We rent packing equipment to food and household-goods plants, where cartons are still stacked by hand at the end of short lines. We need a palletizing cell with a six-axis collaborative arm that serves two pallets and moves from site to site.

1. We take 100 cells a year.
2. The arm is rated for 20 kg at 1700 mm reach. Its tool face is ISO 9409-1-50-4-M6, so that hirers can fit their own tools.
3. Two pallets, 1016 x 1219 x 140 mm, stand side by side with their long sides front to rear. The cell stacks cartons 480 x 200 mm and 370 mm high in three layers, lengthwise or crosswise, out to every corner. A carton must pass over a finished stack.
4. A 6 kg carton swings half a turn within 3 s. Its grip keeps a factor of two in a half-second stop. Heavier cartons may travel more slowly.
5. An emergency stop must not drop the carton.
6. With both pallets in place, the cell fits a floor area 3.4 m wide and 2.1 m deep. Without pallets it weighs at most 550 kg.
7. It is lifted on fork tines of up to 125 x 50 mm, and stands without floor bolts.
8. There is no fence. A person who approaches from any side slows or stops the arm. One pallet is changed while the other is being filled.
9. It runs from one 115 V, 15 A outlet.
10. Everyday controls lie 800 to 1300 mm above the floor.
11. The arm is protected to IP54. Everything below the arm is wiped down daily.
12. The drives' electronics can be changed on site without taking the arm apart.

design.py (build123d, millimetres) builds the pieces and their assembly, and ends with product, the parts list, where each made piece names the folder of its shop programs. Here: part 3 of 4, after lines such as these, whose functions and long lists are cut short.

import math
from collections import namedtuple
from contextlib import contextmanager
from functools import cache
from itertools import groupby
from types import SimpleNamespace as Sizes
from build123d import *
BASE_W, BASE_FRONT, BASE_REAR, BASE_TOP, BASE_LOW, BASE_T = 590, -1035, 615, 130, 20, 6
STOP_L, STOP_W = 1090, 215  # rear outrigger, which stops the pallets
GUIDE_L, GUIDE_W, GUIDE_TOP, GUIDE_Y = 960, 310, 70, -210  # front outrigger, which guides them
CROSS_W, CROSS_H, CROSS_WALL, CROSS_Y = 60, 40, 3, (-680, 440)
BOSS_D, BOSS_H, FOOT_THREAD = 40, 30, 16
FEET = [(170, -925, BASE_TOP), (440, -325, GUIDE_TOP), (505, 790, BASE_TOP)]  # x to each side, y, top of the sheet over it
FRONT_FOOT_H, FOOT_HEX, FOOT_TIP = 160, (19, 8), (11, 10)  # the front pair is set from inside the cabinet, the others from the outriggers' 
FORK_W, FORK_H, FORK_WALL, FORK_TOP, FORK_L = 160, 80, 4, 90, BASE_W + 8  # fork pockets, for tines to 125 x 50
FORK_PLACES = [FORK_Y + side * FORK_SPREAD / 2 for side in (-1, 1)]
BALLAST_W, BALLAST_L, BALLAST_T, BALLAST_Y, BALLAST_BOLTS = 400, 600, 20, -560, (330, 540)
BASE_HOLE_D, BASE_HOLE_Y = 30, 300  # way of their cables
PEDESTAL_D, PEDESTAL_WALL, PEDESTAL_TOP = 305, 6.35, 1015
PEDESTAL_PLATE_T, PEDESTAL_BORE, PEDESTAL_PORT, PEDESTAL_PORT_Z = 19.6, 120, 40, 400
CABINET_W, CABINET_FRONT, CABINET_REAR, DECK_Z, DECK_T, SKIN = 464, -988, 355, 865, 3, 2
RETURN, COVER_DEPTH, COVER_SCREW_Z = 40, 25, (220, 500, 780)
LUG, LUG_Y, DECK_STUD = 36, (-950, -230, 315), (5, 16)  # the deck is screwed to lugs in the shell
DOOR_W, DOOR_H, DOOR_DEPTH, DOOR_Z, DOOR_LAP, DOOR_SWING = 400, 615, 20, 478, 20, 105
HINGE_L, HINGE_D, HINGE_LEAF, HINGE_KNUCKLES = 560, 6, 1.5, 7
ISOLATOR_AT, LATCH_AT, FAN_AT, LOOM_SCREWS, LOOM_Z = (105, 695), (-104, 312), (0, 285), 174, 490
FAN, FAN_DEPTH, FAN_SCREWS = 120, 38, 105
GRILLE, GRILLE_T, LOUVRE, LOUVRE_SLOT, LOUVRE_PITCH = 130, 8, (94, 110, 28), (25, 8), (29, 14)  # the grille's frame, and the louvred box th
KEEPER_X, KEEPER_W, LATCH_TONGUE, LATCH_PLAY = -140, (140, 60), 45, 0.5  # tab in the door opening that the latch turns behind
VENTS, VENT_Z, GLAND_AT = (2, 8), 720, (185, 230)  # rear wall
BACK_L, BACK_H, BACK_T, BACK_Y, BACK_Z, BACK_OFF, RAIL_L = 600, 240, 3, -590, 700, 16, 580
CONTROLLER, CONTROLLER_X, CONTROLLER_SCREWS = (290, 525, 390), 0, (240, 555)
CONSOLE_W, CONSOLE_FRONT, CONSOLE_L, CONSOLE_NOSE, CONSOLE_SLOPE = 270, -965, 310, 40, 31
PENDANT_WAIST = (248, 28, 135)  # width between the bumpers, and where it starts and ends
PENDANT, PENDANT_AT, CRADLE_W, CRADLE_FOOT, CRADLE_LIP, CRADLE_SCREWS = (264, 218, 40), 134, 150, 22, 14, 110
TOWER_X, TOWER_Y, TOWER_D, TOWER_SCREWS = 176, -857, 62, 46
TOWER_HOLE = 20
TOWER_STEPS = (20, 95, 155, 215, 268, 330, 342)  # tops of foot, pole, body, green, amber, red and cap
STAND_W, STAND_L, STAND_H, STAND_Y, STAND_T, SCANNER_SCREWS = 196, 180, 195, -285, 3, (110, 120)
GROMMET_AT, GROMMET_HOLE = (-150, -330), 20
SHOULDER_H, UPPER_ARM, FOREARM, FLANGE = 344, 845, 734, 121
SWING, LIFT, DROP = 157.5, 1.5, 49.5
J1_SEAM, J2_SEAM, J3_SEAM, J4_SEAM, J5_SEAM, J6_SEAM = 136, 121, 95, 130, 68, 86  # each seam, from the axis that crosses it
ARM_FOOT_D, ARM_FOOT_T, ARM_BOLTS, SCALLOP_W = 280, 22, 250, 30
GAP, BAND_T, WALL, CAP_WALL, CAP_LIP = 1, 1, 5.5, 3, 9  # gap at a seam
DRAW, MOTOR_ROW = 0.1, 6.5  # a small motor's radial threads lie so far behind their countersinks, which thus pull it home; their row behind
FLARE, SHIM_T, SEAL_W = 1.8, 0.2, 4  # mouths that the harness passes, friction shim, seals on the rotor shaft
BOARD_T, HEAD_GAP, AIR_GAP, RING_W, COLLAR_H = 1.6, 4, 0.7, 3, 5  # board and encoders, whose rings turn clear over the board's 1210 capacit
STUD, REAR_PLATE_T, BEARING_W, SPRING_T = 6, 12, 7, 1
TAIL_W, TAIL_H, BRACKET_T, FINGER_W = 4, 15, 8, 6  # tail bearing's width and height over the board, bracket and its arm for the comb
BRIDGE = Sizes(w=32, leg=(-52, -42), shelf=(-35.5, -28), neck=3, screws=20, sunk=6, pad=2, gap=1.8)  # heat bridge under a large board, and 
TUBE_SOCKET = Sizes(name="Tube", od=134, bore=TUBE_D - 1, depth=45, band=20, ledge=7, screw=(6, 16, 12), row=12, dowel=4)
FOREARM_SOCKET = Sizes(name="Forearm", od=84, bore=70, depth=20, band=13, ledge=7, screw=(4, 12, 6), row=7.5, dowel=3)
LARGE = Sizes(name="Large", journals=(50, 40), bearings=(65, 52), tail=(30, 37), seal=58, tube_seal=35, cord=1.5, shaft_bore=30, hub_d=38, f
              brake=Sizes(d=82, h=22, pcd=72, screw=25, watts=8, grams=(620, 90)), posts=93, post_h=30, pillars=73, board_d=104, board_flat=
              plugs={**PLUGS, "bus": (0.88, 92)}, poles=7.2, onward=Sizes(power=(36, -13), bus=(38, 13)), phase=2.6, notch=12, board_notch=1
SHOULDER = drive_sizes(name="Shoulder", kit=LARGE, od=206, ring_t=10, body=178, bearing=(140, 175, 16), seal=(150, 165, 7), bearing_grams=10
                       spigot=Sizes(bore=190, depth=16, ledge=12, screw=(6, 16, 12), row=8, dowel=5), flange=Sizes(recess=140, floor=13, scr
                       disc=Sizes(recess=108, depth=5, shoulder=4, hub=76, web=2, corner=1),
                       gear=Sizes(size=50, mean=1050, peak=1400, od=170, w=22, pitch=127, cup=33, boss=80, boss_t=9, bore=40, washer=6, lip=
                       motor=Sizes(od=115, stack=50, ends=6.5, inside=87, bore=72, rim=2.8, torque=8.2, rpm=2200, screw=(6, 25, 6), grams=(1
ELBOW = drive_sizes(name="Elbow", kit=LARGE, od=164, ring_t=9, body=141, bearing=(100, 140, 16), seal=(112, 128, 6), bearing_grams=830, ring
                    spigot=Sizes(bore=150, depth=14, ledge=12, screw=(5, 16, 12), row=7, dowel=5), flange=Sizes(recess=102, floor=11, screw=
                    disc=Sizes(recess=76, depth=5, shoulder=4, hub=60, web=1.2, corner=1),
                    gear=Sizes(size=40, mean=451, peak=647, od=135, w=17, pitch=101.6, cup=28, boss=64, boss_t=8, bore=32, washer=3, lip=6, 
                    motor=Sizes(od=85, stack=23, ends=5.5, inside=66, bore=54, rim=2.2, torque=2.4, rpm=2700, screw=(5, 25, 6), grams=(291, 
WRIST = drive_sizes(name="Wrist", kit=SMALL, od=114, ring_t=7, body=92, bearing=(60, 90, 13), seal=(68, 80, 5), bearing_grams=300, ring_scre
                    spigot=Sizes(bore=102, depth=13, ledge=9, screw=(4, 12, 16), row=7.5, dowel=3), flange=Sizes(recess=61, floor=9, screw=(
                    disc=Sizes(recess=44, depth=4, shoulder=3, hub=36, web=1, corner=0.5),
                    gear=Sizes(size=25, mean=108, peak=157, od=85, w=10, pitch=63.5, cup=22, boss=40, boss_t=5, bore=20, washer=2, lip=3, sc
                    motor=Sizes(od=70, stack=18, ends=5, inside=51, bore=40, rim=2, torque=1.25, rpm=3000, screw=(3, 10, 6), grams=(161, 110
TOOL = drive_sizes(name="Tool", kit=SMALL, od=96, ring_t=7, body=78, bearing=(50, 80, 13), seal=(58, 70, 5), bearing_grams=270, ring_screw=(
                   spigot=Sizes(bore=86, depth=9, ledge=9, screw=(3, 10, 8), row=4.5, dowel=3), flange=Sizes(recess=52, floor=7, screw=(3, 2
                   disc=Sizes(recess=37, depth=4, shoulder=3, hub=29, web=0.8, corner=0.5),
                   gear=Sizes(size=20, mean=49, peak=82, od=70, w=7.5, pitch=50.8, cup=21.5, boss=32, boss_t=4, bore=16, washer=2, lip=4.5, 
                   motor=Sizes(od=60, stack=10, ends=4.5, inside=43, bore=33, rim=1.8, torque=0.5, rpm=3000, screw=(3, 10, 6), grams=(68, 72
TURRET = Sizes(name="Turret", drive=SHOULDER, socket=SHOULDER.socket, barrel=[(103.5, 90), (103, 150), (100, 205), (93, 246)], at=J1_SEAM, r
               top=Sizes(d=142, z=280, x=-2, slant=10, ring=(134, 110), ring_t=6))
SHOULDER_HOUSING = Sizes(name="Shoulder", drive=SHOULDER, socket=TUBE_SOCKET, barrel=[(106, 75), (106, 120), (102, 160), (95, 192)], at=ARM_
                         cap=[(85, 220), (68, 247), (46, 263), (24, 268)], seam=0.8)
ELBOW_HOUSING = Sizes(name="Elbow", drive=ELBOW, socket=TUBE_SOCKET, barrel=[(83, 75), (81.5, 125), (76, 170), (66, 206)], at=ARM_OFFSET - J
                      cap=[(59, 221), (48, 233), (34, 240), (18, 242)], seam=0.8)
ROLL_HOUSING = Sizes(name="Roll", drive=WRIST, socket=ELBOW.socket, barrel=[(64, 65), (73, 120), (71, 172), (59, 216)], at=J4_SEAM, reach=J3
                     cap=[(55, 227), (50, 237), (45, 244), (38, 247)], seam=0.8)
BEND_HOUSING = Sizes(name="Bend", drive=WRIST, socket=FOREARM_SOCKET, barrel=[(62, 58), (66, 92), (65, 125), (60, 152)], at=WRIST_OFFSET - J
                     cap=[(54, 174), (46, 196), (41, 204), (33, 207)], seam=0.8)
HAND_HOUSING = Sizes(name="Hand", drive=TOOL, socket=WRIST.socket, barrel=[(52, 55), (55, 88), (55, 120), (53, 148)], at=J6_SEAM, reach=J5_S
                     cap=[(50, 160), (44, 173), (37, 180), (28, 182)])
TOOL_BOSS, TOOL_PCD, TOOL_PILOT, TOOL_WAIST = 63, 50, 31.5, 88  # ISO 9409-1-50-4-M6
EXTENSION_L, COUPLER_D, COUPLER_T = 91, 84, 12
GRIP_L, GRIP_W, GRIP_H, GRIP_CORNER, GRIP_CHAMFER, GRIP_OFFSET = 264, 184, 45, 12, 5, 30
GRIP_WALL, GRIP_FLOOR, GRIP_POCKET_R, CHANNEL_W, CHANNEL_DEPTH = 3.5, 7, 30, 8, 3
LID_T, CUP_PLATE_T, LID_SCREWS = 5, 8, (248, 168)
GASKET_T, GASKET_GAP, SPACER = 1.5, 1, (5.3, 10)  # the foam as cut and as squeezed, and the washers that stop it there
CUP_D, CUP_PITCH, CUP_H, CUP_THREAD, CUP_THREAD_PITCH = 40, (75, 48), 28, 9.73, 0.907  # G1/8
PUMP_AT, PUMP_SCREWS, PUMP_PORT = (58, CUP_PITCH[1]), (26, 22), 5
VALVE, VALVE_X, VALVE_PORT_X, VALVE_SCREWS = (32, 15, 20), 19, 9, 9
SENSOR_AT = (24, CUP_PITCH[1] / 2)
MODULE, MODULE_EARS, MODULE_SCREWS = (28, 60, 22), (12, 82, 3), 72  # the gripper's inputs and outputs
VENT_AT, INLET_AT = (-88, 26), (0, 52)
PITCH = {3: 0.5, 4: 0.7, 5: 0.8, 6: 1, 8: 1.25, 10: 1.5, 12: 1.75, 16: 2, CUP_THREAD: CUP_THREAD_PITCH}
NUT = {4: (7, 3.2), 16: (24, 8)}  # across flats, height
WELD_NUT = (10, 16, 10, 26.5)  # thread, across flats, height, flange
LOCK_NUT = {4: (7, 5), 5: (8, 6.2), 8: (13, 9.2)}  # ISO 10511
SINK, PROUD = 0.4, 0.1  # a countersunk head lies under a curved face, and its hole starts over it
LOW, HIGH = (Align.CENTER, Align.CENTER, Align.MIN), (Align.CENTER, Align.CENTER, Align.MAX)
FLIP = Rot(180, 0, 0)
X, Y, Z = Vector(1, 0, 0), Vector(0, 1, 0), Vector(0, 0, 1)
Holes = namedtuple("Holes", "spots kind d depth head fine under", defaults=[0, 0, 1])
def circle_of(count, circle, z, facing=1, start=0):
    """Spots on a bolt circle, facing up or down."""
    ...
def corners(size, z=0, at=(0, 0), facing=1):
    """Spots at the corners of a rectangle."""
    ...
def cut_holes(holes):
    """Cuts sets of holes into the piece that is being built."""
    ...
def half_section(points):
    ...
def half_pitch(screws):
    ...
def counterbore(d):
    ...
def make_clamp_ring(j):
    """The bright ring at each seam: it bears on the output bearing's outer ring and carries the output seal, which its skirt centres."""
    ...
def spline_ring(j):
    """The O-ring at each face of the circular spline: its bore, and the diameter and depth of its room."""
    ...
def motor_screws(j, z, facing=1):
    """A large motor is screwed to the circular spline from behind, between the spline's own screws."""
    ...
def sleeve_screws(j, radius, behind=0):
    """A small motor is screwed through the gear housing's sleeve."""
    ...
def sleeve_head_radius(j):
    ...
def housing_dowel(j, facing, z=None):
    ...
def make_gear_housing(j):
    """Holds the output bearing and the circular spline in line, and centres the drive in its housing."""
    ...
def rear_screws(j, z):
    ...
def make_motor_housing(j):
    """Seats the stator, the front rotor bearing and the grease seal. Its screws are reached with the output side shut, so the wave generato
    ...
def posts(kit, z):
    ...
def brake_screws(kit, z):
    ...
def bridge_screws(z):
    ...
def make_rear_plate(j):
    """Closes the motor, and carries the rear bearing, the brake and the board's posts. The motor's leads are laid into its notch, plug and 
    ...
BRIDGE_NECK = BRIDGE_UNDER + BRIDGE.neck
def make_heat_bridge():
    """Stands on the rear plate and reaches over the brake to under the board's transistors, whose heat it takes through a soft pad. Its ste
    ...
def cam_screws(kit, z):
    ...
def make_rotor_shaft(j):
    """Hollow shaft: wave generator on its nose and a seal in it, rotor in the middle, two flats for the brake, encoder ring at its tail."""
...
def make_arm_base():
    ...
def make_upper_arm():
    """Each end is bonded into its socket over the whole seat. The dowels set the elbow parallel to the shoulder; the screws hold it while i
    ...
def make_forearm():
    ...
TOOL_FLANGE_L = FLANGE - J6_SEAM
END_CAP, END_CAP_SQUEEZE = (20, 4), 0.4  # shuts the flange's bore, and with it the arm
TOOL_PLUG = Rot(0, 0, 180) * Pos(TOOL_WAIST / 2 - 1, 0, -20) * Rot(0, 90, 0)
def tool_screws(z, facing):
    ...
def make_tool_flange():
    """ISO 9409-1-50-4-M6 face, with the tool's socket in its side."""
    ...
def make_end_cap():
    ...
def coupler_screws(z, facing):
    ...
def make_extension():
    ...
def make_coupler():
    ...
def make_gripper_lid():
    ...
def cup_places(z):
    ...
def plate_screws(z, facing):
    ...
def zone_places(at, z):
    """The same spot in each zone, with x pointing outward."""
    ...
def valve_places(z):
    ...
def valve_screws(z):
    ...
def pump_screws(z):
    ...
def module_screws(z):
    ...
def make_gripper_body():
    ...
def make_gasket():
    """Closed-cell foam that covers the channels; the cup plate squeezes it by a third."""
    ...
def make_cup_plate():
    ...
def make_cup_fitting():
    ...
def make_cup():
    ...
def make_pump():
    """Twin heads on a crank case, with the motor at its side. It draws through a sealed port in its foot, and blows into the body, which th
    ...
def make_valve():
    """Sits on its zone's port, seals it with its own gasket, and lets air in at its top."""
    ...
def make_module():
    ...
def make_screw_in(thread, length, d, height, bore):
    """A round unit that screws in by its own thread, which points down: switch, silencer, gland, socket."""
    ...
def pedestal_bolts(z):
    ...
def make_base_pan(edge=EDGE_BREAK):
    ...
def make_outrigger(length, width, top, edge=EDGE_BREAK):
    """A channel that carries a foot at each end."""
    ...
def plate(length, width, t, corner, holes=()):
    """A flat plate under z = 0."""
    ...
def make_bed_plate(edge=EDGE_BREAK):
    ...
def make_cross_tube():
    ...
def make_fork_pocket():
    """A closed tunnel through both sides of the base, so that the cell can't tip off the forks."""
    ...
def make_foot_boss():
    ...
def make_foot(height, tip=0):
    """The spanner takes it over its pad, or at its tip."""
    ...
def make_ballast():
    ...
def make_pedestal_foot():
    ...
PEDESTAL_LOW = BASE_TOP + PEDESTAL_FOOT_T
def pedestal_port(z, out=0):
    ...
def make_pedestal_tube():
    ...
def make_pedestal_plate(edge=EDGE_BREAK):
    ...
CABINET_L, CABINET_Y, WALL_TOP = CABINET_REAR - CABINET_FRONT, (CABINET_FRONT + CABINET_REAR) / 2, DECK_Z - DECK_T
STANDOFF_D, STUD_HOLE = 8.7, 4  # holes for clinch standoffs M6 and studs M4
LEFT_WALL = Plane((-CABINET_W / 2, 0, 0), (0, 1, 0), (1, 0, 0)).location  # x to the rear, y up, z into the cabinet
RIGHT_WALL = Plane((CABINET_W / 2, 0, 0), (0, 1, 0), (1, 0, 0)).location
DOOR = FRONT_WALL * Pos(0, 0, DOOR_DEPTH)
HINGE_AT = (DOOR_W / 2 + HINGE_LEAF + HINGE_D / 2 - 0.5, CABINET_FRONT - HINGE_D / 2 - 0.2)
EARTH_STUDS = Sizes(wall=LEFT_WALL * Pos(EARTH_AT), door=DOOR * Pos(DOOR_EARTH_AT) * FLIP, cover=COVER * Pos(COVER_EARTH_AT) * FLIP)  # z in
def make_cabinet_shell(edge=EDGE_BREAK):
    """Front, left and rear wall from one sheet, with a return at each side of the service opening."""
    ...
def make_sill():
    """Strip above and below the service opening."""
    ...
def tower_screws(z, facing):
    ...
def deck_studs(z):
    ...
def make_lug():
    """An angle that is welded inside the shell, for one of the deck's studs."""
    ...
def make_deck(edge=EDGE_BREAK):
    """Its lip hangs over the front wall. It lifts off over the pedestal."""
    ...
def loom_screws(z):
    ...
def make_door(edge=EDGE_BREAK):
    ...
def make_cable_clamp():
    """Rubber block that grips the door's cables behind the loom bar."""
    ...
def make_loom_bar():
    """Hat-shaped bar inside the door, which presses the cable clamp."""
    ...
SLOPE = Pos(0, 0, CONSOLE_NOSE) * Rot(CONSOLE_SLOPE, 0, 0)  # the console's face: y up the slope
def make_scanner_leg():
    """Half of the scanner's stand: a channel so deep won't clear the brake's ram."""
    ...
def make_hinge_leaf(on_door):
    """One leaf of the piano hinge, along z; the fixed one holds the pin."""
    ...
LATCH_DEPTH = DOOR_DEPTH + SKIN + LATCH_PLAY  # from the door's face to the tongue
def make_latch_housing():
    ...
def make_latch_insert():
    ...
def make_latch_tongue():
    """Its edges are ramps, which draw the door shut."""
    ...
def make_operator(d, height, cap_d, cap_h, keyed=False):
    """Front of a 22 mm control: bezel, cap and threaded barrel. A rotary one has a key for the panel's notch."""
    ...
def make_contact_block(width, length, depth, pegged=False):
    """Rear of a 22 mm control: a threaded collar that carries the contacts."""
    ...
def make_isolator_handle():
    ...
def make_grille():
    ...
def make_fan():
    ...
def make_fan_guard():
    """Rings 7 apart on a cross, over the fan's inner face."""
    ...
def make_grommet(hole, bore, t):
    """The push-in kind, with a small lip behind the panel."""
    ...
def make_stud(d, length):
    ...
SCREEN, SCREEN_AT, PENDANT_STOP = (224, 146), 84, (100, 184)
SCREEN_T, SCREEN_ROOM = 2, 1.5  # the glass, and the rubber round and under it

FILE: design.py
def make_pendant():
    with BuildPart() as pendant:
        with BuildSketch():
            with Locations((0, PENDANT[1] / 2)):
                RectangleRounded(*PENDANT[:2], 18)
        extrude(amount=PENDANT[2])
        fillet(pendant.edges().filter_by(Plane.XY), 5)
        width, low, high = PENDANT_WAIST
        with BuildSketch():
            with Locations(*[(side * (width / 2 + 10), (low + high) / 2) for side in (-1, 1)]):
                SlotOverall(high - low, 20, rotation=90)
        extrude(amount=PENDANT[2], mode=Mode.SUBTRACT)
        with Locations((0, SCREEN_AT, PENDANT[2])):
            Box(SCREEN[0] + 2 * SCREEN_ROOM, SCREEN[1] + 2 * SCREEN_ROOM, SCREEN_T + SCREEN_ROOM, align=HIGH, mode=Mode.SUBTRACT)
        with BuildSketch(Plane.XY.offset(PENDANT[2])):  # power key
            with Locations((-85, PENDANT_STOP[1])):
                SlotOverall(36, 16)
        extrude(amount=-1.5, mode=Mode.SUBTRACT)
    return pendant.part


def make_screen():
    with BuildPart() as screen:
        Box(*SCREEN, SCREEN_T, align=HIGH)
    return screen.part


def make_screen_seal():
    with BuildPart() as seal:
        Box(SCREEN[0] + 2 * SCREEN_ROOM, SCREEN[1] + 2 * SCREEN_ROOM, SCREEN_T + SCREEN_ROOM, align=HIGH)
        Box(*SCREEN, SCREEN_T, align=HIGH, mode=Mode.SUBTRACT)
    return seal.part


def make_mushroom():
    with BuildPart() as button:
        revolve(half_section([(0, 0), (19, 0), (19, 3), (11, 5), (11, 10), (16, 12), (16, 18), (11, 22), (0, 23)]), Axis.Z)
    return button.part


def make_tower_foot():
    """Its neck lines the hole in the deck, as a bush for the cable."""
    neck = TOWER_HOLE / 2 - 0.3
    with BuildPart() as foot:
        revolve(half_section([(7, -2 * DECK_T), (neck, -2 * DECK_T), (neck, 0), (TOWER_D / 2, 0), (TOWER_D / 2, 11), (18, 14), (18, TOWER_STEPS[0]), (7, TOWER_STEPS[0])]), Axis.Z)
        cut_holes([Holes(tower_screws(0, -1), "drill", 4, 9)])
    return foot.part


@cache
def make_tower_piece(d, height, bore=0):
    with BuildPart() as piece:
        Cylinder(d / 2, height, align=LOW)
        chamfer(piece.edges().filter_by(GeomType.CIRCLE), 1.5)
        if bore:
            Cylinder(bore / 2, height, align=LOW, mode=Mode.SUBTRACT)
    return piece.part


SCANNER = Sizes(w=150, l=165, foot=32, body=78, tower=140, tower_w=116, tower_l=52, head_d=108, head_y=-24, head=138, display=(62, 16),
                plug=(15, 30), plugs=((GROMMET_AT[1] - STAND_Y, 16), (30, 55)))  # plugs in its left side: y and z of the cable's, and of the capped one for set-up


def make_scanner_foot():
    s = SCANNER
    with BuildPart() as foot:
        add(Pos(0, 0, s.foot) * plate(s.w, s.l, s.foot, 8))
        cut_holes([Holes(corners(SCANNER_SCREWS, 0, facing=-1), "drill", 5, 12)])
    return foot.part


def make_scanner_body():
    s = SCANNER
    with BuildPart() as body:
        add(Pos(0, 10, s.body) * plate(s.w, s.l - 20, s.body - s.foot, 24))
        add(Pos(0, (s.l - s.tower_l) / 2, s.tower) * plate(s.tower_w, s.tower_l, s.tower - s.body, 14))
        fillet(body.edges().group_by(Axis.Z)[-1], 6)
        with BuildSketch():
            with Locations((0, s.head_y - s.l / 2)):
                SlotCenterToCenter(s.l, s.head_d + 1, rotation=90)
        extrude(amount=s.tower, mode=Mode.SUBTRACT)
        with BuildSketch(Plane.XY.offset(s.tower)):  # display
            with Locations((0, (s.l - s.tower_l) / 2)):
                RectangleRounded(*s.display, 3)
        extrude(amount=-1.5, mode=Mode.SUBTRACT)
    return body.part


def scanner_plugs():
    return [Pos(-SCANNER.w / 2, y, z) * Rot(0, -90, 0) for y, z in SCANNER.plugs]


def make_scanner_head():
    """Black optics: a round base, the conical window and its hood."""
    s, r = SCANNER, SCANNER.head_d / 2
    with BuildPart() as head:
        revolve(half_section([(0, s.foot), (r, s.foot), (r, s.body), (r - 14, s.body + 3), (r - 3, s.head - 16), (r, s.head - 16), (r, s.head), (0, s.head)]), Axis.Z)
        fillet(head.edges().group_by(Axis.Z)[-1], 12)
    return head.part


SHOULDER_AT = Pos(0, 0, PEDESTAL_TOP + SHOULDER_H) * Rot(0, 0, SWING)  # x along the arm, y toward the shoulder housing
UPPER_AT = SHOULDER_AT * Rot(0, -LIFT, 0)
ELBOW_AT = UPPER_AT * Pos(UPPER_ARM, 0, 0) * Rot(0, LIFT + DROP, 0)
WRIST_AT = ELBOW_AT * Pos(FOREARM, 0, 0) * Rot(0, 90 - DROP, 0)


def axis_of(name, housing, link, seam, branch, inward, carrier, output, low, high, speed):
    return Sizes(name=name, housing=housing, j=housing.drive, at=link * Plane(seam, branch, inward).location, carrier=carrier, output=output, rotor=f"{name} rotor", range=[low, high], speed=speed,
                 **GEARING[name])


# Torques at the joint are the motor's times the ratio times 0.75. Rated: within what motor and board bear without a pause. Peak: at the board's current limit, and within the reducer's
GEARING = dict(J1=dict(ratio=120, rated=640, peak=930), J2=dict(ratio=160, rated=850, peak=1240), J3=dict(ratio=160, rated=288, peak=640),
               J4=dict(ratio=100, rated=90, peak=157), J5=dict(ratio=100, rated=90, peak=157), J6=dict(ratio=100, rated=37, peak=82))
AXES = J1, J2, J3, J4, J5, J6 = (
    axis_of("J1", TURRET, SHOULDER_AT, -J1_SEAM * Z, Y, Z, "turret", "frame", -360, 360, 100),
    axis_of("J2", SHOULDER_HOUSING, UPPER_AT, J2_SEAM * Y, X, Y, "upper arm", "turret", -125 - (90 - LIFT), 125 - (90 - LIFT), 80),
    axis_of("J3", ELBOW_HOUSING, UPPER_AT, UPPER_ARM * X + J3_SEAM * Y, -X, Y, "upper arm", "roll housing", -160 - LIFT - DROP, 160 - LIFT - DROP, 100),
    axis_of("J4", ROLL_HOUSING, ELBOW_AT, J4_SEAM * X, Y, -X, "roll housing", "forearm", -360, 360, 180),
    axis_of("J5", BEND_HOUSING, ELBOW_AT, FOREARM * X + J5_SEAM * Y, -X, Y, "forearm", "hand housing", -360 - (90 - DROP), 360 - (90 - DROP), 180),
    axis_of("J6", HAND_HOUSING, WRIST_AT, J6_SEAM * X, Y, -X, "hand housing", "tool", -360, 360, 180))
FLANGE_AT = Pos((J6.at * Pos(0, 0, -TOOL_FLANGE_L)).position)
TOOL_AT = Pos(J6.at.position)  # the sixth joint stands so that the gripper is square to the pallet
# The socket that takes each joint's output flange
J1.out, J2.out, J3.out = Pos(J1.at.position), J1.at * socket_place(TURRET), J4.at * socket_place(ROLL_HOUSING)
J4.out, J5.out, J6.out = J4.at, J6.at * socket_place(HAND_HOUSING), TOOL_AT
LID_AT = FLANGE_AT * Pos(-GRIP_OFFSET, 0, -EXTENSION_L - COUPLER_T)
GRIP_AT = LID_AT * Pos(0, 0, -LID_T)
CUP_PLATE_AT = GRIP_AT * Pos(0, 0, -GRIP_H - GASKET_GAP)

CONSOLE_AT = Pos(0, CONSOLE_FRONT, DECK_Z)
PENDANT_PLACE = CONSOLE_AT * SLOPE * Pos(0, PENDANT_AT)
SCANNER_AT = Pos(0, STAND_Y, DECK_Z + STAND_H)
BACK_AT = LEFT_WALL * Pos(BACK_Y, BACK_Z, BACK_OFF + BACK_T)
PLUG_AT = Pos(-GLAND_AT[0], BASE_REAR + STOP_W + 200, 0)
OUT_OF_SIDE, INSIDE = (CABINET_W + 50) * X, 110  # the way through the service opening, and from the door to that way
CONTROLLER_AT = Pos(CONTROLLER_X, BALLAST_Y, BASE_TOP + 2 * BALLAST_T)

# ================================================================ parts list and order of assembly
BLUE, STAINLESS, BRIGHT, HARD_COAT, BLACK = "#26334a paint", "stainless steel", "aluminium", "dark grey aluminium", "black plastic"
AL, AL_HARD, CAST, INOX, ALLOY = "aluminium 6061-T6", "aluminium 7075-T6", "aluminium A356", "stainless steel 304", "alloy steel 42CrMo4"  # the castings are A356-T6
pieces, copies, bodies, joins, bench = {}, {}, {"frame": []}, [], [[]]
shapes = {}


def made(material, finish, **more):
    return dict(material=material, finish=finish, **more)


def bought(what, material=None, finish=None, grams=None, **more):
    return {k: v for k, v in dict(bought=what, material=material, finish=finish, grams=grams, **more).items() if v}


def thread(d, start, end, male=False, pitch=None):
    return dict(male=male, d=d, pitch=pitch or PITCH[d], **{"from": list(start), "to": list(end)})


def threads_at(spots, d, depth):
    return [thread(d, s.position, (s * Pos(0, 0, -depth)).position) for s in spots]


def way(place, direction=Z):
    return [round(v, 6) for v in (place * Pos(direction)).position - place.position]


def part(name, shape, places, body, entry):
    """Enters copies of a piece, and gives their names."""
    places = places if isinstance(places, list) else [places]
    pieces.setdefault(name, entry if "bought" in entry else {"folder": name.lower().replace(" ", "_"), **entry})
    have, shape = copies.setdefault(name, []), shapes.setdefault(name, shape)
    names = [f"{name}-{len(have) + k + 1}" for k in range(len(places))]
    have += [shape.moved(place) for place in places]
    bodies.setdefault(body, []).extend(names)
    return names


def put(names, comes, travel, *joined):
    """One step of the assembly; joined gives the copy or copies that it is fixed to, and how."""
    bench[-1].append({"put": names, "from": list(comes), "travel": travel})
    if joined:
        others = joined[0] if len(joined[0]) == len(names) else joined[0][:1] * len(names)
        joins.extend([name, other, joined[1]] for name, other in zip(names, others))
    return names


@contextmanager
def aside(name, comes, travel):
    """What is put inside is built as a group, and then put in as one."""
    bench.append([])
    yield
    group = bench.pop()
    bench[-1] += [{"group": name, "steps": group}, {"put": ["@" + name], "from": list(comes), "travel": travel}]


def by_way_of(*moves):
    """Gives the last step its whole way, from its place outward."""
    bench[-1][-1] = {"put": bench[-1][-1]["put"], "path": [list(move) for move in moves]}


def screws(d, length, spots, body, standard="ISO4762", travel=0, then=None, finish=None):
    """Those of the arm and the gripper are of class 12.9 (countersunk and button heads 10.9), and go in with thread locker; in a grease chamber, with sealant under their heads."""
    kind = {"ISO4762": "Cap screw", "ISO7380": "Button screw", "ISO10642": "Countersunk screw"}[standard]
    names = part(f"{kind} M{d}x{length}", make_screw(standard, d, length), spots, body, bought(f"{standard} M{d}x{length}", finish=finish))
    for _, same in groupby(zip(names, spots), lambda pair: way(pair[1])):
        same = list(same)
        put([name for name, _ in same], way(same[0][1]), travel or length + 2)
        if then:
            by_way_of(Vector(way(same[0][1])) * travel, then)
    return names


def nuts(d, spots, body, travel=40):
    standard = "ISO4035" if d == FOOT_THREAD else "ISO4032"
    return put(part(f"Nut M{d}", make_nut(d, *NUT[d]), spots, body, bought(f"{standard} M{d}")), way(spots[0]), travel)


def lock_nuts(d, spots, body):
    return put(part(f"Lock nut M{d}", make_nut(d, *LOCK_NUT[d], 0.3 * d), spots, body, bought(f"ISO10511 M{d}")), way(spots[0]), 40)


def from_inside(travel):
    """The last step is done in the cabinet: its piece comes through the service opening."""
    by_way_of(Vector(bench[-1][-1]["from"]) * travel, OUT_OF_SIDE)


def earth_stud(place, body, sheet, inside=False):
    """A clinch stud of its own for each earth lead, whose lug goes between the toothed washer and the nut."""
    put(part("Earth stud", make_stud(STUD_HOLE, 10), place, body, bought("STUD M4x10")), way(place, -Z), 20, sheet, "press")
    put(part("Toothed washer M4", make_ring(4.3, 8, 0.5), place * Pos(0, 0, SKIN), body, bought("toothed lock washer DIN 6798 A 4.3", "stainless steel", STAINLESS, 0.12)), way(place), 20)
    if inside:
        from_inside(INSIDE)
    nuts(4, [place * Pos(0, 0, SKIN + 0.5)], body)
    if inside:
        from_inside(INSIDE)


def grommet(name, hole, bore, t, place):
    put(part(name, make_grommet(hole, bore, t), place, "frame", bought(f"push-in rubber grommet for a {hole} mm hole, bore {bore}, {t} mm panel", "rubber NBR", "black rubber", round(hole * (t + 4) / 60))), way(place), 15)


def dowels(d, length, spots, body, owner):
    """Pressed half their length into the holes at these spots."""
    return put(part(f"Dowel {d}x{length}", make_dowel(d, length), [s * Pos(0, 0, -length / 2) for s in spots], body, bought(f"ISO2338 {d}x{length}")), way(spots[0]), length, owner, "press")


def on(place, spots):
    return [place * s for s in spots]


def bearing(name, what, size, grams, place, outer_body, inner_body):
    return (part(f"{name} outer ring", make_race(*size, True), place, outer_body, bought(what, "bearing steel", "ground steel", round(0.78 * grams)))
            + part(f"{name} inner ring", make_race(*size, False), place, inner_body, bought(what, "bearing steel", "ground steel", round(0.22 * grams))))


def rotor_bearing(axis, end, z):
    k = axis.j.kit
    size = (k.journals[end], k.bearings[end], BEARING_W)
    return bearing(f"Bearing 68{size[0] // 5:02d}", "thin section bearing {} x {} x {}, radial, shielded, clearance C3".format(*size), size, size[0], axis.at * Pos(0, 0, z), axis.carrier, axis.rotor)


def tail_bearing(axis):
    size = (*axis.j.kit.tail, TAIL_W)
    return bearing(f"Bearing 67{size[0] // 5:02d}", "thin section bearing {} x {} x {}, radial, shielded, clearance C3".format(*size), size, size[0] / 4, axis.at * Pos(0, 0, axis.j.bracket_z), axis.carrier, axis.output)


def o_ring(bore, cord, place, body):
    return part(f"O-ring {bore}x{cord}", make_o_ring(bore, cord), place, body, bought(f"ORING {bore}x{cord}"))


def seal(size, place, body):
    return part("Shaft seal {}x{}".format(*size), make_lip_seal(*size), place, body, bought("rotary shaft seal {} x {} x {}".format(*size), "rubber NBR", "black rubber", round(size[0] * size[2] / 30)))


def encoder(axis, which, z, body, bits):
    k = axis.j.kit
    what = f"magnetic ring encoder {k.ring_d}, bore {k.ring_seat}, absolute {bits} bit, 3.3 V" + ", with a turn counter that needs no battery" * (which == "output")
    ring = part(f"{k.name} {which} encoder ring", make_ring(k.ring_seat, k.ring_d, RING_W), axis.at * Pos(0, 0, z), body, bought(what, "stainless steel", "black magnetic rim on steel", k.ring_d - 20))
    head = Pos(0, 0, axis.j.board_top) if which == "output" else Pos(0, 0, axis.j.board_z) * FLIP
    return ring, part(f"{k.name} {which} encoder head", make_read_head(), axis.at * head * Pos(k.ring_d / 2 - 3.5, 0), axis.carrier, bought(what, "epoxy", BLACK, 1))


def build_drive(axis):
    """The cartridge of one joint, in the order that the reducer asks: circular spline, flexspline in its bearing, and last the wave generator."""
    j, k, g, m, at = axis.j, axis.j.kit, axis.j.gear, axis.j.motor, axis.at
    rear, front, fixed, out, rotor = way(at), way(at, -Z), axis.carrier, axis.output, axis.rotor
    motor = f"frameless torque motor {m.od} x {m.stack}, bore {m.bore}, {m.torque} N m, wound for {m.rpm} rpm at 48 V"
    reducer = f"strain wave reducer, cup component set {g.size}, {axis.ratio} to 1, {g.mean} N m mean and {g.peak} peak, with tapped circular spline, hollow wave generator and friction shim"
    brake, brake_name = f"spring-applied hollow brake {j.holds} N m, {k.brake.d} x {k.brake.h}, 24 V {k.brake.watts} W", "Elbow brake" if j is ELBOW else f"{k.name} brake"
    gland = spline_ring(j)

    def own(role, shape, body, entry):
        return part(f"{j.name} {role}", shape, axis.out if body == out else at, body, entry)

    def gear(role, shape, body, material, finish, grams, **more):
        """The first joint's set differs from the shoulder's in its ratio."""
        return part(f"{'Turret' if axis is J1 else j.name} {role}", shape, axis.out if body == out else at, body, bought(reducer, material, finish, grams, **more))

    def z(station):
        return at * Pos(0, 0, station)

    gear_housing = put(own("gear housing", make_gear_housing(j), fixed, made(AL, BLUE)), front, 10)
    put(o_ring(gland.bore, k.cord, z(j.spline_z - gland.depth / 2), fixed), rear, 35)
    put(gear("circular spline", make_circular_spline(j), fixed, "cast iron", "grey steel", g.grams[0], threads=[t for h in spline_threads(j) for t in threads_at(h.spots, h.d, h.depth)]), rear, 35)
    screws(*g.screw[:2], on(at, circle_of(*g.screw[2:], j.spline_z - g.lip, -1)), fixed)
    with aside(f"{axis.name} output", front, math.ceil(j.tube_end)):  # hub, flexspline, shim and disc are laid together with flange sealant; the round flexspline slides into the empty spline
        disc = put(own("torque disc", make_torque_disc(j), out, made(AL_HARD, BRIGHT)), rear, 10)
        dowels(j.flange.dowel, 2 * j.flange.dowel, on(axis.out, flange_dowels(j, j.bearing_z)), out, disc)
        put(gear("friction shim", make_friction_shim(j), out, "spring steel", "nickel", round(g.boss ** 2 / 1300, 1)), rear, 10)
        axis.cup = put(gear("flexspline", make_flexspline(j), out, "alloy steel", "bright steel", g.grams[1]), rear, 10)
        hub = put(own("tube hub", make_tube_hub(j), out, made("steel C45", "blackened steel")), rear, 70)
        screws(*g.cup_screw[:2], on(axis.out, circle_of(*g.cup_screw[2:], j.cup_z + g.boss_t + g.washer)), out)
        put(part(f"{j.name} cable tube", make_cable_tube(j), at, out, made(ALLOY, "blackened steel")), rear, 65, hub, "glue")
        put(part(f"{j.name} gauge ring", make_ring(g.bore + 2, j.disc.recess - 2, 1.2), z(j.bearing_z + j.disc.depth - 1.2), out,
                 bought("strain gauge sensor, full bridge 1 kohm with amplifier on a flex ring, 3.3 V", "polyimide", "#b87a2a plastic", 4)), front, 10, disc, "glue")
    put(bearing(f"{j.name} output bearing", "crossed roller bearing {} x {} x {}".format(*j.bearing), j.bearing, j.bearing_grams, z(j.bearing_z), fixed, out), front, 25)
    put(o_ring(j.bearing[1], k.cord, z(j.bearing_z + gland.depth / 2), fixed), front, 15)
    with aside(f"{axis.name} clamp ring", front, 15):
        ring = put(own("clamp ring", make_clamp_ring(j), fixed, made(AL, BRIGHT)), front, 10)
        put(seal(j.seal, z(GAP), fixed), front, 12, ring, "press")
    d, _, _, circle = j.ring_screw
    screws(d, j.keeper, on(at, circle_of(2, circle, GAP + counterbore(d).depth, -1, half_pitch(j.ring_screw))), fixed)
    # The motor goes over the greased cable tube. It has no brake yet, so its shaft is turned by the flats as the wave generator enters; an even drag over a whole turn shows a true mesh
    with aside(f"{axis.name} motor", rear, math.ceil(j.tube_end - j.spline_z) + 10):
        housing = put(own("motor housing", make_motor_housing(j), fixed, made(AL, BRIGHT)), rear, 10)
        put(seal((k.journals[0], k.seal, SEAL_W), z(j.spline_end + 2 + SEAL_W) * FLIP, fixed), front, 15, housing, "press")  # each seal's lip faces the grease
        axis.stator = own("stator", make_stator(j), fixed, bought(motor, "laminated silicon steel", "steel", m.grams[0]))
        put(axis.stator + own("windings", make_windings(j), fixed, bought(motor, "copper, potted", "copper", m.grams[1])), rear, 70)
        joins.append([axis.stator[0], housing[0], "glue"])
        with aside(f"{axis.name} rotor", rear, 100):
            shaft = put(own("rotor shaft", make_rotor_shaft(j), rotor, made(ALLOY, "blackened steel")), rear, 10)
            put(seal((k.tube[0], k.tube_seal, SEAL_W), z(j.spline_z + k.nose + SEAL_W) * FLIP, rotor), front, 15, shaft, "press")
            axis.magnets = put(own("rotor", make_rotor(j), rotor, bought(motor, "steel ring with neodymium magnets", "nickel", m.grams[2])), rear, 100, shaft, "glue")
            for end, station, comes in ((0, j.web_end - BEARING_W, front), (1, j.motor_end - 2, rear)):
                joins.append([put(rotor_bearing(axis, end, station), comes, 50)[1], shaft[0], "press"])
        spring = (k.bearings[1] - 5, k.bearings[1] - 0.4, SPRING_T)
        put(part(f"{k.name} wave spring", make_ring(*spring), z(j.motor_end - 2 + BEARING_W), fixed,
                 bought(f"wave spring for a {k.bearings[1]} mm bearing, {5 * k.bearings[1]} N as fitted, 2.5 mm free", "spring steel", "blackened steel", 2)), rear, 45)
        put(own("rear plate", make_rear_plate(j), fixed, made(AL, BRIGHT)), rear, 50)
        screws(k.screw, 20, on(at, rear_screws(j, j.brake_z)), fixed)
        axis.cam = put(gear("wave generator", make_wave_generator(j), rotor, "bearing steel", "bright steel", g.grams[2]), front, 30)
        screws(k.screw, k.nose + 6, on(at, cam_screws(k, j.spline_z)), rotor)
        put(o_ring(gland.bore, k.cord, z(j.spline_end + gland.depth / 2), fixed), front, 35)
    if k is LARGE:
        screws(*m.screw[:2], on(at, motor_screws(j, j.web_end)), fixed)
    else:
        screws(*m.screw[:2], on(at, sleeve_screws(j, sleeve_head_radius(j), DRAW)), fixed, "ISO10642")
    put(part(brake_name, make_brake(k), z(j.brake_z), fixed, bought(brake, "steel", "zinc steel", k.brake.grams[0]))
        + part(f"{brake_name} disc", make_brake_disc(k), z(j.brake_z), rotor, bought(brake, "steel with friction lining", "dark grey steel", k.brake.grams[1])), rear, 55)
    screws(k.screw, k.brake.screw, on(at, brake_screws(k, j.brake_end - counterbore(k.screw).depth)), fixed)
    dowels(j.spigot.dowel, 2 * j.spigot.dowel, on(at, housing_dowel(j, 1)), fixed, gear_housing)
    motor_ring, motor_head = encoder(axis, "motor", j.board_z - HEAD_GAP - RING_W, rotor, 17)
    output_ring, output_head = encoder(axis, "output", j.board_top + HEAD_GAP, out, 19)
    put(motor_ring, rear, 25, shaft, "glue")

    def post(height, station):
        entry = bought(f"hexagon standoff M{k.screw} x {height}, male and female", "brass", "nickel", round(height * k.screw / 12),
                       threads=[thread(k.screw, (0, 0, 0), (0, 0, -STUD), True), thread(k.screw, (0, 0, height), (0, 0, height - STUD - 3))])
        put(part(f"Standoff M{k.screw}x{height}", make_post(k.screw, height), on(at, posts(k, station)), fixed, entry), rear, 12)

    if k is LARGE:
        bridge = put(part("Heat bridge", make_heat_bridge(), z(j.brake_z), fixed, made(AL, BRIGHT)), rear, 40)
        screws(3, 25, on(z(j.brake_z), bridge_screws(BRIDGE_NECK - BRIDGE.sunk)), fixed)
        put(part("Gap pad", make_gap_pad(), z(j.brake_z), fixed, bought("thermal gap pad 2 mm, 6 W/m K, insulating, self-adhesive", "silicone rubber", "grey rubber", 1.5)), rear, 20, bridge, "glue")
    post(k.post_h, j.brake_z)
    with aside(f"{axis.name} board", rear, 20):
        board = put(part(f"{k.name} drive board", make_drive_board(k), z(j.board_z), fixed, made("FR4", "green")), rear, 10)
        put(motor_head, front, 10, board, "solder")
        put(output_head, rear, 10, board, "solder")
    post(TAIL_H, j.board_top)
    with aside(f"{axis.name} collar", rear, 15):
        collar = put(part(f"{k.name} encoder collar", make_collar(k), z(j.collar_z), out, made(AL, BRIGHT)), rear, 10)
        put(output_ring, front, 10, collar, "glue")
        joins.append([put(tail_bearing(axis), rear, 10)[1], collar[0], "press"])
    for grub in on(z(j.collar_z), collar_screws(k.tube[0] / 2 + 4)):  # with thread locker; the encoder is zeroed afterwards
        put(part("Set screw M3x4", make_set_screw(3, 4), grub, out, bought("ISO4026 M3x4")), way(grub), 8)
    with aside(f"{axis.name} bracket", rear, 20):
        axis.bracket = put(part(f"{k.name} tail bracket", make_tail_bracket(k), z(j.bracket_z), fixed, made(AL, BRIGHT)), rear, 10)
        put(part("Cable comb", make_comb(), z(j.bracket_z) * Pos(comb_x(k), 0), fixed, bought("slit rubber cable holder for three leads, self-adhesive", "rubber EPDM", "black rubber", 1.5)), front, 10, axis.bracket, "glue")
    screws(k.screw, 4 * k.screw, on(at, posts(k, j.bracket_top - SINK - PROUD)), fixed, "ISO10642")


def build_joint(axis):
    """A housing with its drive and output flange."""
    h, j, at, fixed = axis.housing, axis.j, axis.at, axis.carrier
    rear, front = way(at), way(at, -Z)
    axis.casting = put(part(f"{h.name} housing", make_housing(h), at, fixed, made(CAST, BLUE)), rear, 10)
    with aside(f"{axis.name} drive", front, math.ceil(j.bracket_top)):
        build_drive(axis)
    d, length, count, circle = j.ring_screw
    screws(d, length, on(at, circle_of(count, circle, GAP + counterbore(d).depth, -1)), fixed)
    flange = put(part(f"{j.name} output flange", make_output_flange(j), axis.out, axis.output, made(AL_HARD, HARD_COAT)), front, 20)  # the mate of this drive's disc, with flange sealant between them
    screws(*j.flange.screw[:2], on(axis.out, circle_of(*j.flange.screw[2:], -j.flange.floor, -1)), axis.output)
    dowels(j.spigot.dowel, 2 * j.spigot.dowel, on(axis.out, socket_dowel(j.socket, -1)), axis.output, flange)


def close_socket(socket, place, body, owner, colour=BLUE.replace("paint", "rubber"), name=None):
    """The radial screws of a socket, and the band over them, which is peeled off and renewed when the joint is changed."""
    screws(*socket.screw[:2], on(place, seam_screws(socket, screw_head_radius(socket))), body, "ISO10642")
    band = part(name or f"{socket.name} band", make_band(socket), place, body, made("rubber NBR", colour, folder=f"{socket.name.lower()}_band"))
    bench[-1].append({"put": band, "in_place": "wound"})
    joins.append([band[0], owner[0], "glue"])


def fit_cap(axis):
    h, k, at, body, groove = axis.housing, axis.j.kit, axis.at, axis.carrier, cap_groove(axis.housing)
    put(part(f"{k.name} harness grip", make_harness_grip(k), at * Pos(0, 0, axis.j.bracket_top), body,
             bought(f"slit sealing insert {k.tail[1]} mm for four leads", "rubber NBR", "black rubber", round(k.tail[1] ** 2 / 200))), way(at), 90, axis.bracket, "press")
    with aside(f"{axis.name} cap", way(at), 70):
        cap = put(part(f"{h.name} cap", make_cap(h), at, body, made("PA12", BLUE)), way(at), 10)
        put(o_ring(math.floor(groove.d), CAP_CORD, at * Pos(0, 0, groove.z), body), way(at, -Z), 25)
        if axis is J1:
            floor = at * top_plane(h).location * Pos(0, 0, -h.top.ring_t)
            leds = put(part("Status lamp", make_ring(h.top.ring[1] + 2, h.top.ring[0] - 2, LED_T), floor, body, bought("RGB LED ring 132 mm, 24 V 3 W, one data line", "FR4", "white", 14)), way(floor), 15, cap, "glue")
            put(part("Light ring", make_light_ring(), floor * Pos(0, 0, LED_T), body, made("PA12", "white plastic")), way(floor), 15, leds, "glue")
    entry = bought(f"sealing cap screw M{k.screw} x 10, with an O-ring under its head", "stainless steel", STAINLESS, round(k.screw ** 2 / 9, 1), threads=[thread(k.screw, (0, 0, 0), (0, 0, -10), True)])
    put(part(f"Sealing screw M{k.screw}x10", make_screw("ISO4762", k.screw, 10), on(at, pillars(k, axis.j.bracket_top + CAP_FLOOR)), body, entry), way(at), 90)


def build_arm():
    seat = Pos(0, 0, PEDESTAL_TOP)
    base = put(part("Arm base", make_arm_base(), seat, "frame", made(CAST, "#b9bcbd paint")), Z, 20)
    screws(12, 35, on(seat, arm_bolts(ARM_FOOT_T - 2)), "frame")
    with aside("turret", Z, 40):
        build_joint(J1)
    close_socket(SHOULDER.socket, J1.out, "frame", base, "#b9bcbd rubber", "Base band")
    with aside("shoulder", way(J2.at), 40):
        build_joint(J2)
    close_socket(SHOULDER.socket, J2.out, "turret", J1.casting)
    mouth, far = J2.at * socket_place(SHOULDER_HOUSING), J3.at * socket_place(ELBOW_HOUSING)
    with aside("tube", way(mouth), 60):
        tube = put(part("Upper arm", make_upper_arm(), mouth * Pos(0, 0, -TUBE_SOCKET.depth), "upper arm", made(AL, "#d4d3cd paint")), way(mouth), 10)
        for end in (mouth, far):
            dowels(TUBE_SOCKET.dowel, 2 * TUBE_SOCKET.dowel, on(end, socket_dowel(TUBE_SOCKET, -1)), "upper arm", tube)
    close_socket(TUBE_SOCKET, mouth, "upper arm", J2.casting)
    with aside("elbow", way(mouth), 60):
        build_joint(J3)
    close_socket(TUBE_SOCKET, far, "upper arm", J3.casting)
    with aside("roll", way(J3.at, -Z), 40):
        build_joint(J4)
    close_socket(ELBOW.socket, J3.out, "roll housing", J4.casting)
    forearm = put(part("Forearm", make_forearm(), J4.at, "forearm", made(CAST, BLUE)), way(J4.at, -Z), 30)
    close_socket(WRIST.socket, J4.out, "forearm", forearm)
    tip = J5.at * socket_place(BEND_HOUSING)
    dowels(FOREARM_SOCKET.dowel, 2 * FOREARM_SOCKET.dowel, on(tip, socket_dowel(FOREARM_SOCKET, -1)), "forearm", forearm)
    with aside("bend", way(J4.at, -Z), 40):
        build_joint(J5)
    close_socket(FOREARM_SOCKET, tip, "forearm", J5.casting)
    joins.extend([inner[0], axis.casting[0], "glue"] for inner, axis in ((tube, J2), (tube, J3), (forearm, J5)))  # two-part epoxy, which fills the play
    with aside("hand", way(J5.at, -Z), 30):
        build_joint(J6)
    close_socket(WRIST.socket, J5.out, "hand housing", J6.casting)
    flange = put(part("Tool flange", make_tool_flange(), TOOL_AT, "tool", made(AL, BRIGHT)), -Z, 25)
    close_socket(TOOL.socket, TOOL_AT, "tool", flange, "#6f6fa8 rubber")
    put(part("End cap", make_end_cap(), FLANGE_AT * Pos(0, 0, 6), "tool", bought("sealing end cap {} x {}".format(*END_CAP), "rubber NBR", "black rubber", 2)), -Z, 15, flange, "press")
    put(part("Tool socket", make_screw_in(8, 8, 11, 14, 4.2), TOOL_AT * TOOL_PLUG, "tool",
             bought("M8 socket with plug, 8 poles, 24 V 3 A on doubled pins", "brass", "nickel", 9, threads=[thread(8, (0, 0, 0), (0, 0, -8), True, 1)])), way(TOOL_AT * TOOL_PLUG), 15)
    for axis in AXES:
        fit_cap(axis)
    return flange


def screw_in(name, what, sizes, place, body, finish, grams, pitch=None):
    entry = bought(what, "PA6" if "plastic" in finish else "brass", finish, grams, threads=[thread(sizes[0], (0, 0, 0), (0, 0, -sizes[1]), True, pitch)])
    return put(part(name, make_screw_in(*sizes), place, body, entry), way(place), sizes[1] + 8)


def build_gripper(flange):
    dowels(6, 12, on(FLANGE_AT, circle_of(1, TOOL_PCD, 0, -1)), "tool", flange)
    put(part("Extension", make_extension(), FLANGE_AT, "tool", made(AL, BRIGHT)), -Z, 20)
    screws(6, 20, on(FLANGE_AT, tool_screws(-10, -1)), "tool")
    put(part("Coupler", make_coupler(), FLANGE_AT * Pos(0, 0, -EXTENSION_L), "tool", made(AL, "black paint")), -Z, 15)
    put(part("Gripper lid", make_gripper_lid(), LID_AT, "tool", made(AL, "black paint")), -Z, 15)
    screws(6, 30, on(LID_AT * Pos(GRIP_OFFSET, 0), coupler_screws(-LID_T, -1)), "tool")
    screw_in("Silencer", "sintered silencer G1/8", (CUP_THREAD, 5, 20, 9, 0), LID_AT * Pos(VENT_AT), "tool", "white plastic", 6)
    screw_in("Gripper gland", "cable gland M12 x 1.5, cable 3 to 5", (12, 5, 15, 16, 4.2), LID_AT * Pos(INLET_AT), "tool", BLACK, 5, 1.5)
    with aside("gripper", -Z, 50):
        floor = GRIP_AT * Pos(0, 0, GRIP_FLOOR - GRIP_H)
        put(part("Gripper body", make_gripper_body(), GRIP_AT, "tool", made(AL, BRIGHT)), Z, 10)
        for place in on(floor, zone_places(SENSOR_AT, 0)):
            screw_in("Vacuum switch", "vacuum switch and transmitter -1 to 0 bar, 24 V, 4 to 20 mA, M5", (5, 4, 14, 18, 0), place, "tool", "nickel", 14)
        what = "twin-head brushless diaphragm vacuum pump 24 V 12 W, 12 l/min, 0.6 bar, with its driver, check valve and sealed foot port"
        put(part("Vacuum pump", make_pump(), on(floor, zone_places(PUMP_AT, 0)), "tool", bought(what, "PPS", BLACK, 230, threads=threads_at(corners(PUMP_SCREWS, facing=-1), 3, 7))), Z, 45)
        screws(3, 12, on(GRIP_AT, pump_screws(SINK + PROUD - GRIP_H)), "tool", "ISO10642")
        valves = on(floor, valve_places(0))
        put(part("Zone valve", make_valve(), valves, "tool", bought("manifold solenoid valve 2/2, 24 V 2 W, shut at rest, vents when switched", "PPS", BLACK, 24)), Z, 45)
        screws(3, 25, [v * s for v in valves for s in valve_screws(VALVE[2])], "tool")
        put(part("Gripper module", make_module(), floor, "tool", bought("potted CAN input and output module 24 V 1 W, 8 outputs of 1 A, 4 inputs of 4 to 20 mA", "PA6", "grey plastic", 55)), Z, 45)
        screws(3, 10, on(floor, module_screws(MODULE_EARS[2])), "tool")
        put(part("Gripper gasket", make_gasket(), CUP_PLATE_AT * Pos(0, 0, (GASKET_GAP + GASKET_T) / 2), "tool", made("foam", "black rubber")), -Z, 10)
        put(part("Washer M5", make_ring(*SPACER, GASKET_GAP), on(CUP_PLATE_AT, plate_screws(0, 1)), "tool", bought("ISO7089 M5")), -Z, 10)
        put(part("Cup plate", make_cup_plate(), CUP_PLATE_AT, "tool", made(AL, "black paint")), -Z, 10)
        screws(4, 16, on(CUP_PLATE_AT, plate_screws(-CUP_PLATE_T, -1)), "tool", "ISO7380")
        cup, places = "bellows suction cup 40 mm, 1.5 folds, silicone, 42 N, G1/8 male with filter and an open bore", on(CUP_PLATE_AT, cup_places(-CUP_PLATE_T))
        put(part("Cup fitting", make_cup_fitting(), places, "tool", bought(cup, "brass", "nickel", 12, threads=[thread(CUP_THREAD, (0, 0, 0), (0, 0, 7.5), True)]))
            + part("Suction cup", make_cup(), places, "tool", bought(cup, "silicone rubber", "#c9c22c rubber", 7)), -Z, 15)
    screws(4, 12, on(LID_AT, corners(LID_SCREWS, -SINK - PROUD)), "tool", "ISO10642")

def build_base():
    steel = made(INOX, STAINLESS)
    under, hinge, what = BASE_TOP - BASE_T, Pos(*HINGE_AT, DOOR_Z), f"piano hinge {HINGE_L} long, stainless, weld-on"
    with aside("base", Z, 10):  # TIG welded with its bare door, and passivated before anything is fitted
        base = put(part("Base pan", make_base_pan(), Pos(), "frame", steel), Z, 10)
        put(part("Weld nut M10", make_weld_nut(), corners(BALLAST_BOLTS, under, (0, BALLAST_Y), -1), "frame",
                 bought("hexagon weld nut with flange M10", INOX, STAINLESS, 17, threads=[thread(10, (0, 0, 0), (0, 0, WELD_NUT[2]))])), -Z, 120, base, "weld")
        put(part("Bed plate", make_bed_plate(), Pos(0, 0, under), "frame", steel), -Z, 120, base, "weld")
        put(part("Cross tube", make_cross_tube(), [Pos(0, y, under - CROSS_H / 2) for y in CROSS_Y], "frame", steel), -Z, 120, base, "weld")
        for end, y in zip(("Front", "Rear"), FORK_PLACES):
            put(part(f"{end} fork pocket", make_fork_pocket(), Pos(0, y, FORK_TOP - FORK_H / 2), "frame", made(INOX, STAINLESS, folder="fork_pocket")), -Z, FORK_TOP, base, "weld")
        guide = put(part("Pallet guide", make_outrigger(GUIDE_L, GUIDE_W, GUIDE_TOP), Pos(0, GUIDE_Y, GUIDE_TOP), "frame", steel), -Z, 70, base, "weld")
        stop = put(part("Pallet stop", make_outrigger(STOP_L, STOP_W, BASE_TOP), Pos(0, BASE_REAR + STOP_W / 2, BASE_TOP), "frame", steel), Y, 20, base, "weld")
        for (x, y, top), owner in zip(FEET, (base, guide, stop)):
            put(part("Foot boss", make_foot_boss(), [Pos(side * x, y, top - BASE_T) for side in (-1, 1)], "frame", steel), -Z, 120, owner, "weld")
        shell = put(part("Cabinet shell", make_cabinet_shell(), Pos(), "frame", steel), Z, 20, base, "weld")
        sills = put(part("Sill", make_sill(), [RIGHT_WALL * Pos(CABINET_Y, z) for z in (BASE_TOP + RETURN / 2, WALL_TOP - RETURN / 2)], "frame", steel), X, 20, shell, "weld")
        put(part("Deck lug", make_lug(), deck_studs(WALL_TOP), "frame", steel), Z, 10, [shell[0]] * len(LUG_Y) + [sills[1]] * len(LUG_Y), "weld")
        with aside("door", -Y, 30):
            leaves = put(part("Hinge leaf", make_hinge_leaf(False), hinge, "frame", bought(what, "stainless steel", STAINLESS, 190))
                         + part("Hinge door leaf", make_hinge_leaf(True), hinge, "door", bought(what, "stainless steel", STAINLESS, 130)), -Y, 20)
            door = put(part("Door", make_door(), DOOR, "door", steel), -X, 30, leaves[1:], "weld")
        joins.append([leaves[0], shell[0], "weld"])
    for n, (x, y, top) in enumerate(FEET):
        height, tip = (top - BASE_T - 4, 0) if n else (FRONT_FOOT_H, FOOT_TIP[1])
        spots, start = [Pos(side * x, y) for side in (-1, 1)], 12 + FOOT_HEX[1]
        with aside(f"feet at {y}", -Z, FRONT_FOOT_H):
            put(part(f"Levelling foot {height}", make_foot(height, tip), spots, "frame", bought(f"levelling foot 60, M16 x {height - 12}, with spanner hexagon", "stainless steel", STAINLESS, 150 + height,
                                                                                              threads=[thread(FOOT_THREAD, (0, 0, start), (0, 0, height - tip), True)])), -Z, 10)
            if n:
                nuts(FOOT_THREAD, on(Pos(0, 0, top - BASE_T - BOSS_H - NUT[FOOT_THREAD][1]), spots), "frame", 52)
        if not n:
            nuts(FOOT_THREAD, on(Pos(0, 0, top), spots), "frame", DECK_Z)
    put(part("Ballast plate", make_ballast(), Pos(0, BALLAST_Y, BASE_TOP + BALLAST_T), "frame", made("mild steel S235", "dark grey paint")), Z, 30)
    put(part("Ballast plate", make_ballast(), Pos(0, BALLAST_Y, BASE_TOP + 2 * BALLAST_T), "frame", {}), Z, 30)
    screws(10, 60, corners(BALLAST_BOLTS, BASE_TOP + 2 * BALLAST_T, (0, BALLAST_Y)), "frame")
    grommet("Base grommet", BASE_HOLE_D, 19, BASE_T, Pos(0, BASE_HOLE_Y, BASE_TOP))
    with aside("pedestal", Z, 900):  # TIG welded, then its top is ground and drilled
        tube = put(part("Pedestal tube", make_pedestal_tube(), Pos(0, 0, PEDESTAL_LOW), "frame", steel), Z, 10)
        put(part("Pedestal foot", make_pedestal_foot(), Pos(0, 0, PEDESTAL_LOW), "frame", steel), -Z, 10, tube, "weld")
        top = put(part("Pedestal plate", make_pedestal_plate(), Pos(0, 0, PEDESTAL_TOP), "frame", steel), Z, 10, tube, "weld")
        grommet("Pedestal grommet", PEDESTAL_PORT, 28, 8, pedestal_port(PEDESTAL_PORT_Z))
    screws(12, 35, pedestal_bolts(PEDESTAL_LOW), "frame")
    dowels(8, 14, arm_dowels(PEDESTAL_TOP, 1), "frame", top)
    with aside("deck", Z, 200):  # TIG welded and passivated; then its studs are pressed in
        deck = put(part("Deck", make_deck(), Pos(0, 0, DECK_Z), "frame", steel), Z, 10)
        legs = [put(part("Scanner leg", make_scanner_leg(), SCANNER_AT * Rot(0, 0, turn), "frame", steel), Z, 20, deck, "weld")[0] for turn in (0, 180)]
        joins.append([*legs, "weld"])
        put(part("Deck stud", make_stud(*DECK_STUD), [s * FLIP for s in deck_studs(DECK_Z)], "frame", bought("STUD M{}x{}".format(*DECK_STUD))), Z, 20, deck, "press")
    for spot in deck_studs(WALL_TOP - DECK_T):
        lock_nuts(DECK_STUD[0], [spot * FLIP], "frame")
        by_way_of(-70 * Z, -math.copysign(LUG, spot.position.Y) * Y, OUT_OF_SIDE)
    return shell, door, deck


def control(name, what, finish, sizes, place, body, block=(30, 34, 30), block_name="Contact block", block_what="contact block with M22 collar, 24 V"):
    """A 22 mm control, clamped to its panel by its own collar."""
    front = part(name, make_operator(*sizes), place, body, bought(what, "PC", finish, 25, threads=[thread(22, (0, 0, 0), (0, 0, -14), True, 1)]))
    collar = part(block_name, make_contact_block(*block), place * Pos(0, 0, -SKIN), body, bought(block_what, "PA6", "grey plastic", round(math.prod(block[:3]) / 1000), threads=[thread(22, (0, 0, 0), (0, 0, -14), False, 1)]))
    return front, collar


def fit_door(door):
    latch, what = DOOR * Pos(LATCH_AT), "quarter-turn latch for a double-D hole, with friction O-ring and a slotted insert, which opens only with a tool"
    put(part("Latch housing", make_latch_housing(), latch, "door", bought(what, "zinc", "chrome", 45, threads=[thread(22, (0, 0, 0), (0, 0, -18), True, 1.5)]))
        + part("Latch insert", make_latch_insert(), latch, "latch", bought(what, "zinc", "chrome", 30, threads=[thread(5, (0, 0, -LATCH_DEPTH - 4), (0, 0, 8 - LATCH_DEPTH))])), -Y, 40)
    put(part("Latch nut", make_nut(22, 27, 5), latch * Pos(0, 0, -SKIN - 5), "door", bought("panel nut M22 x 1.5", "brass", "nickel", 9, threads=[thread(22, (0, 0, 0), (0, 0, 5), False, 1.5)])), Y, 35)
    from_inside(INSIDE)
    tongue = latch * Pos(0, 0, -LATCH_DEPTH)
    put(part("Latch tongue", make_latch_tongue(), tongue, "latch", bought(f"latch tongue {LATCH_TONGUE}, 8 mm square", "steel", "zinc steel", 26)), Y, 15)
    from_inside(INSIDE)
    screws(5, 8, [tongue * Pos(0, 0, -4) * FLIP], "latch", "ISO7380", INSIDE, OUT_OF_SIDE)
    what = "main isolator handle, red on yellow, lockable, 22 mm with key"
    plate, switch = control("Isolator plate", what, "yellow plastic", (78, 12, 0, 0, True), DOOR * Pos(ISOLATOR_AT), "door", (45, 55, 45, True), "Isolator",
                            "rotary cam switch, main isolator, 2 poles, 115 V 25 A, with captive collar nut, locating peg and finger-safe terminal shrouds")
    put(plate + part("Isolator handle", make_isolator_handle(), DOOR * Pos(*ISOLATOR_AT, 12), "door", bought(what, "PC", "red plastic", 30)), -Y, 25)
    put(switch, Y, 25)
    from_inside(INSIDE)
    fan, what = DOOR * Pos(*FAN_AT, -SKIN), "fan 120 x 38, 24 V 6 W, with finger guard"
    put(part("Fan", make_fan(), fan, "door", bought(what, "PBT", BLACK, 250, threads=threads_at(corners((FAN_SCREWS, FAN_SCREWS)), 4, 12)))
        + part("Fan guard", make_fan_guard(), fan * Pos(0, 0, -FAN_DEPTH), "door", bought(what, "PBT", BLACK, 12)), Y, 30)
    from_inside(INSIDE)
    put(part("Fan grille", make_grille(), DOOR * Pos(FAN_AT), "door", bought("fan grille with filter mat, for a 120 fan", "ABS", "#d5d7d8 plastic", 90)), -Y, 20)
    screws(4, 16, on(DOOR, corners((FAN_SCREWS, FAN_SCREWS), GRILLE_T - 2, FAN_AT)), "door", "ISO7380")
    put(part("Cable clamp", make_cable_clamp(), DOOR * Pos(0, LOOM_Z, -SKIN), "door", bought("cable clamp block for five cables, self-adhesive", "rubber EPDM", "black rubber", 35)), Y, 30, door, "glue")
    from_inside(INSIDE)
    put(part("Loom bar", make_loom_bar(), DOOR * Pos(0, LOOM_Z, -SKIN), "door", made(INOX, STAINLESS)), Y, 30)
    from_inside(INSIDE)
    screws(8, 16, on(DOOR, loom_screws(0)), "door", "ISO7380", finish=STAINLESS)
    lock_nuts(8, [DOOR * s * FLIP for s in loom_screws(-2 * SKIN)], "door")
    from_inside(INSIDE)
    earth_stud(EARTH_STUDS.door, "door", door, inside=True)


# Switchgear on the rail, from the door to the rear: name, what it is, (width, height, depth), grams, colour
SWITCHGEAR = [("Breaker", "circuit breaker, 2 poles, 115 V 15 A, C curve", (36, 85, 70), 240, "white plastic"),
              ("Supply terminals", "terminal blocks, 3 ways, 115 V 32 A, under a screwed warning cover", (30, 56, 52), 70, "yellow plastic"),
              ("Earth terminals", "earth terminal blocks, 8 ways, 32 A", (50, 56, 46), 110, "green plastic"),
              ("Power supply", "rail power supply, 115 V in, 24 V 10 A 240 W out, fused", (60, 125, 115), 900, BRIGHT),
              ("Logic controller", "PLC 24 V 5 W, 16 inputs and 16 outputs", (110, 100, 75), 420, "dark grey plastic"),
              ("Safety relay", "safety relay 24 V 3 W, two channels, instant and delayed outputs, manual reset with feedback loop", (45, 100, 115), 300, "yellow plastic"),
              *[(f"Contactor-{k}", "DC contactor 48 V 50 A, coil 24 V 4 W, mirror contact", (45, 80, 85), 420, "light grey plastic") for k in (2, 1)],
              ("Bus clamp", "shunt regulator with resistor for a 48 V bus, clamps at 56 V, 50 A for 1 s, fed from the bus", (45, 100, 110), 600, BRIGHT)]


def on_rail(name):
    """The middle of a unit of switchgear along the rail, and its sizes."""
    start = 25 - RAIL_L / 2
    for unit, _, size, *_ in SWITCHGEAR:
        if unit == name:
            return start + size[0] / 2, size
        start += size[0] + 8
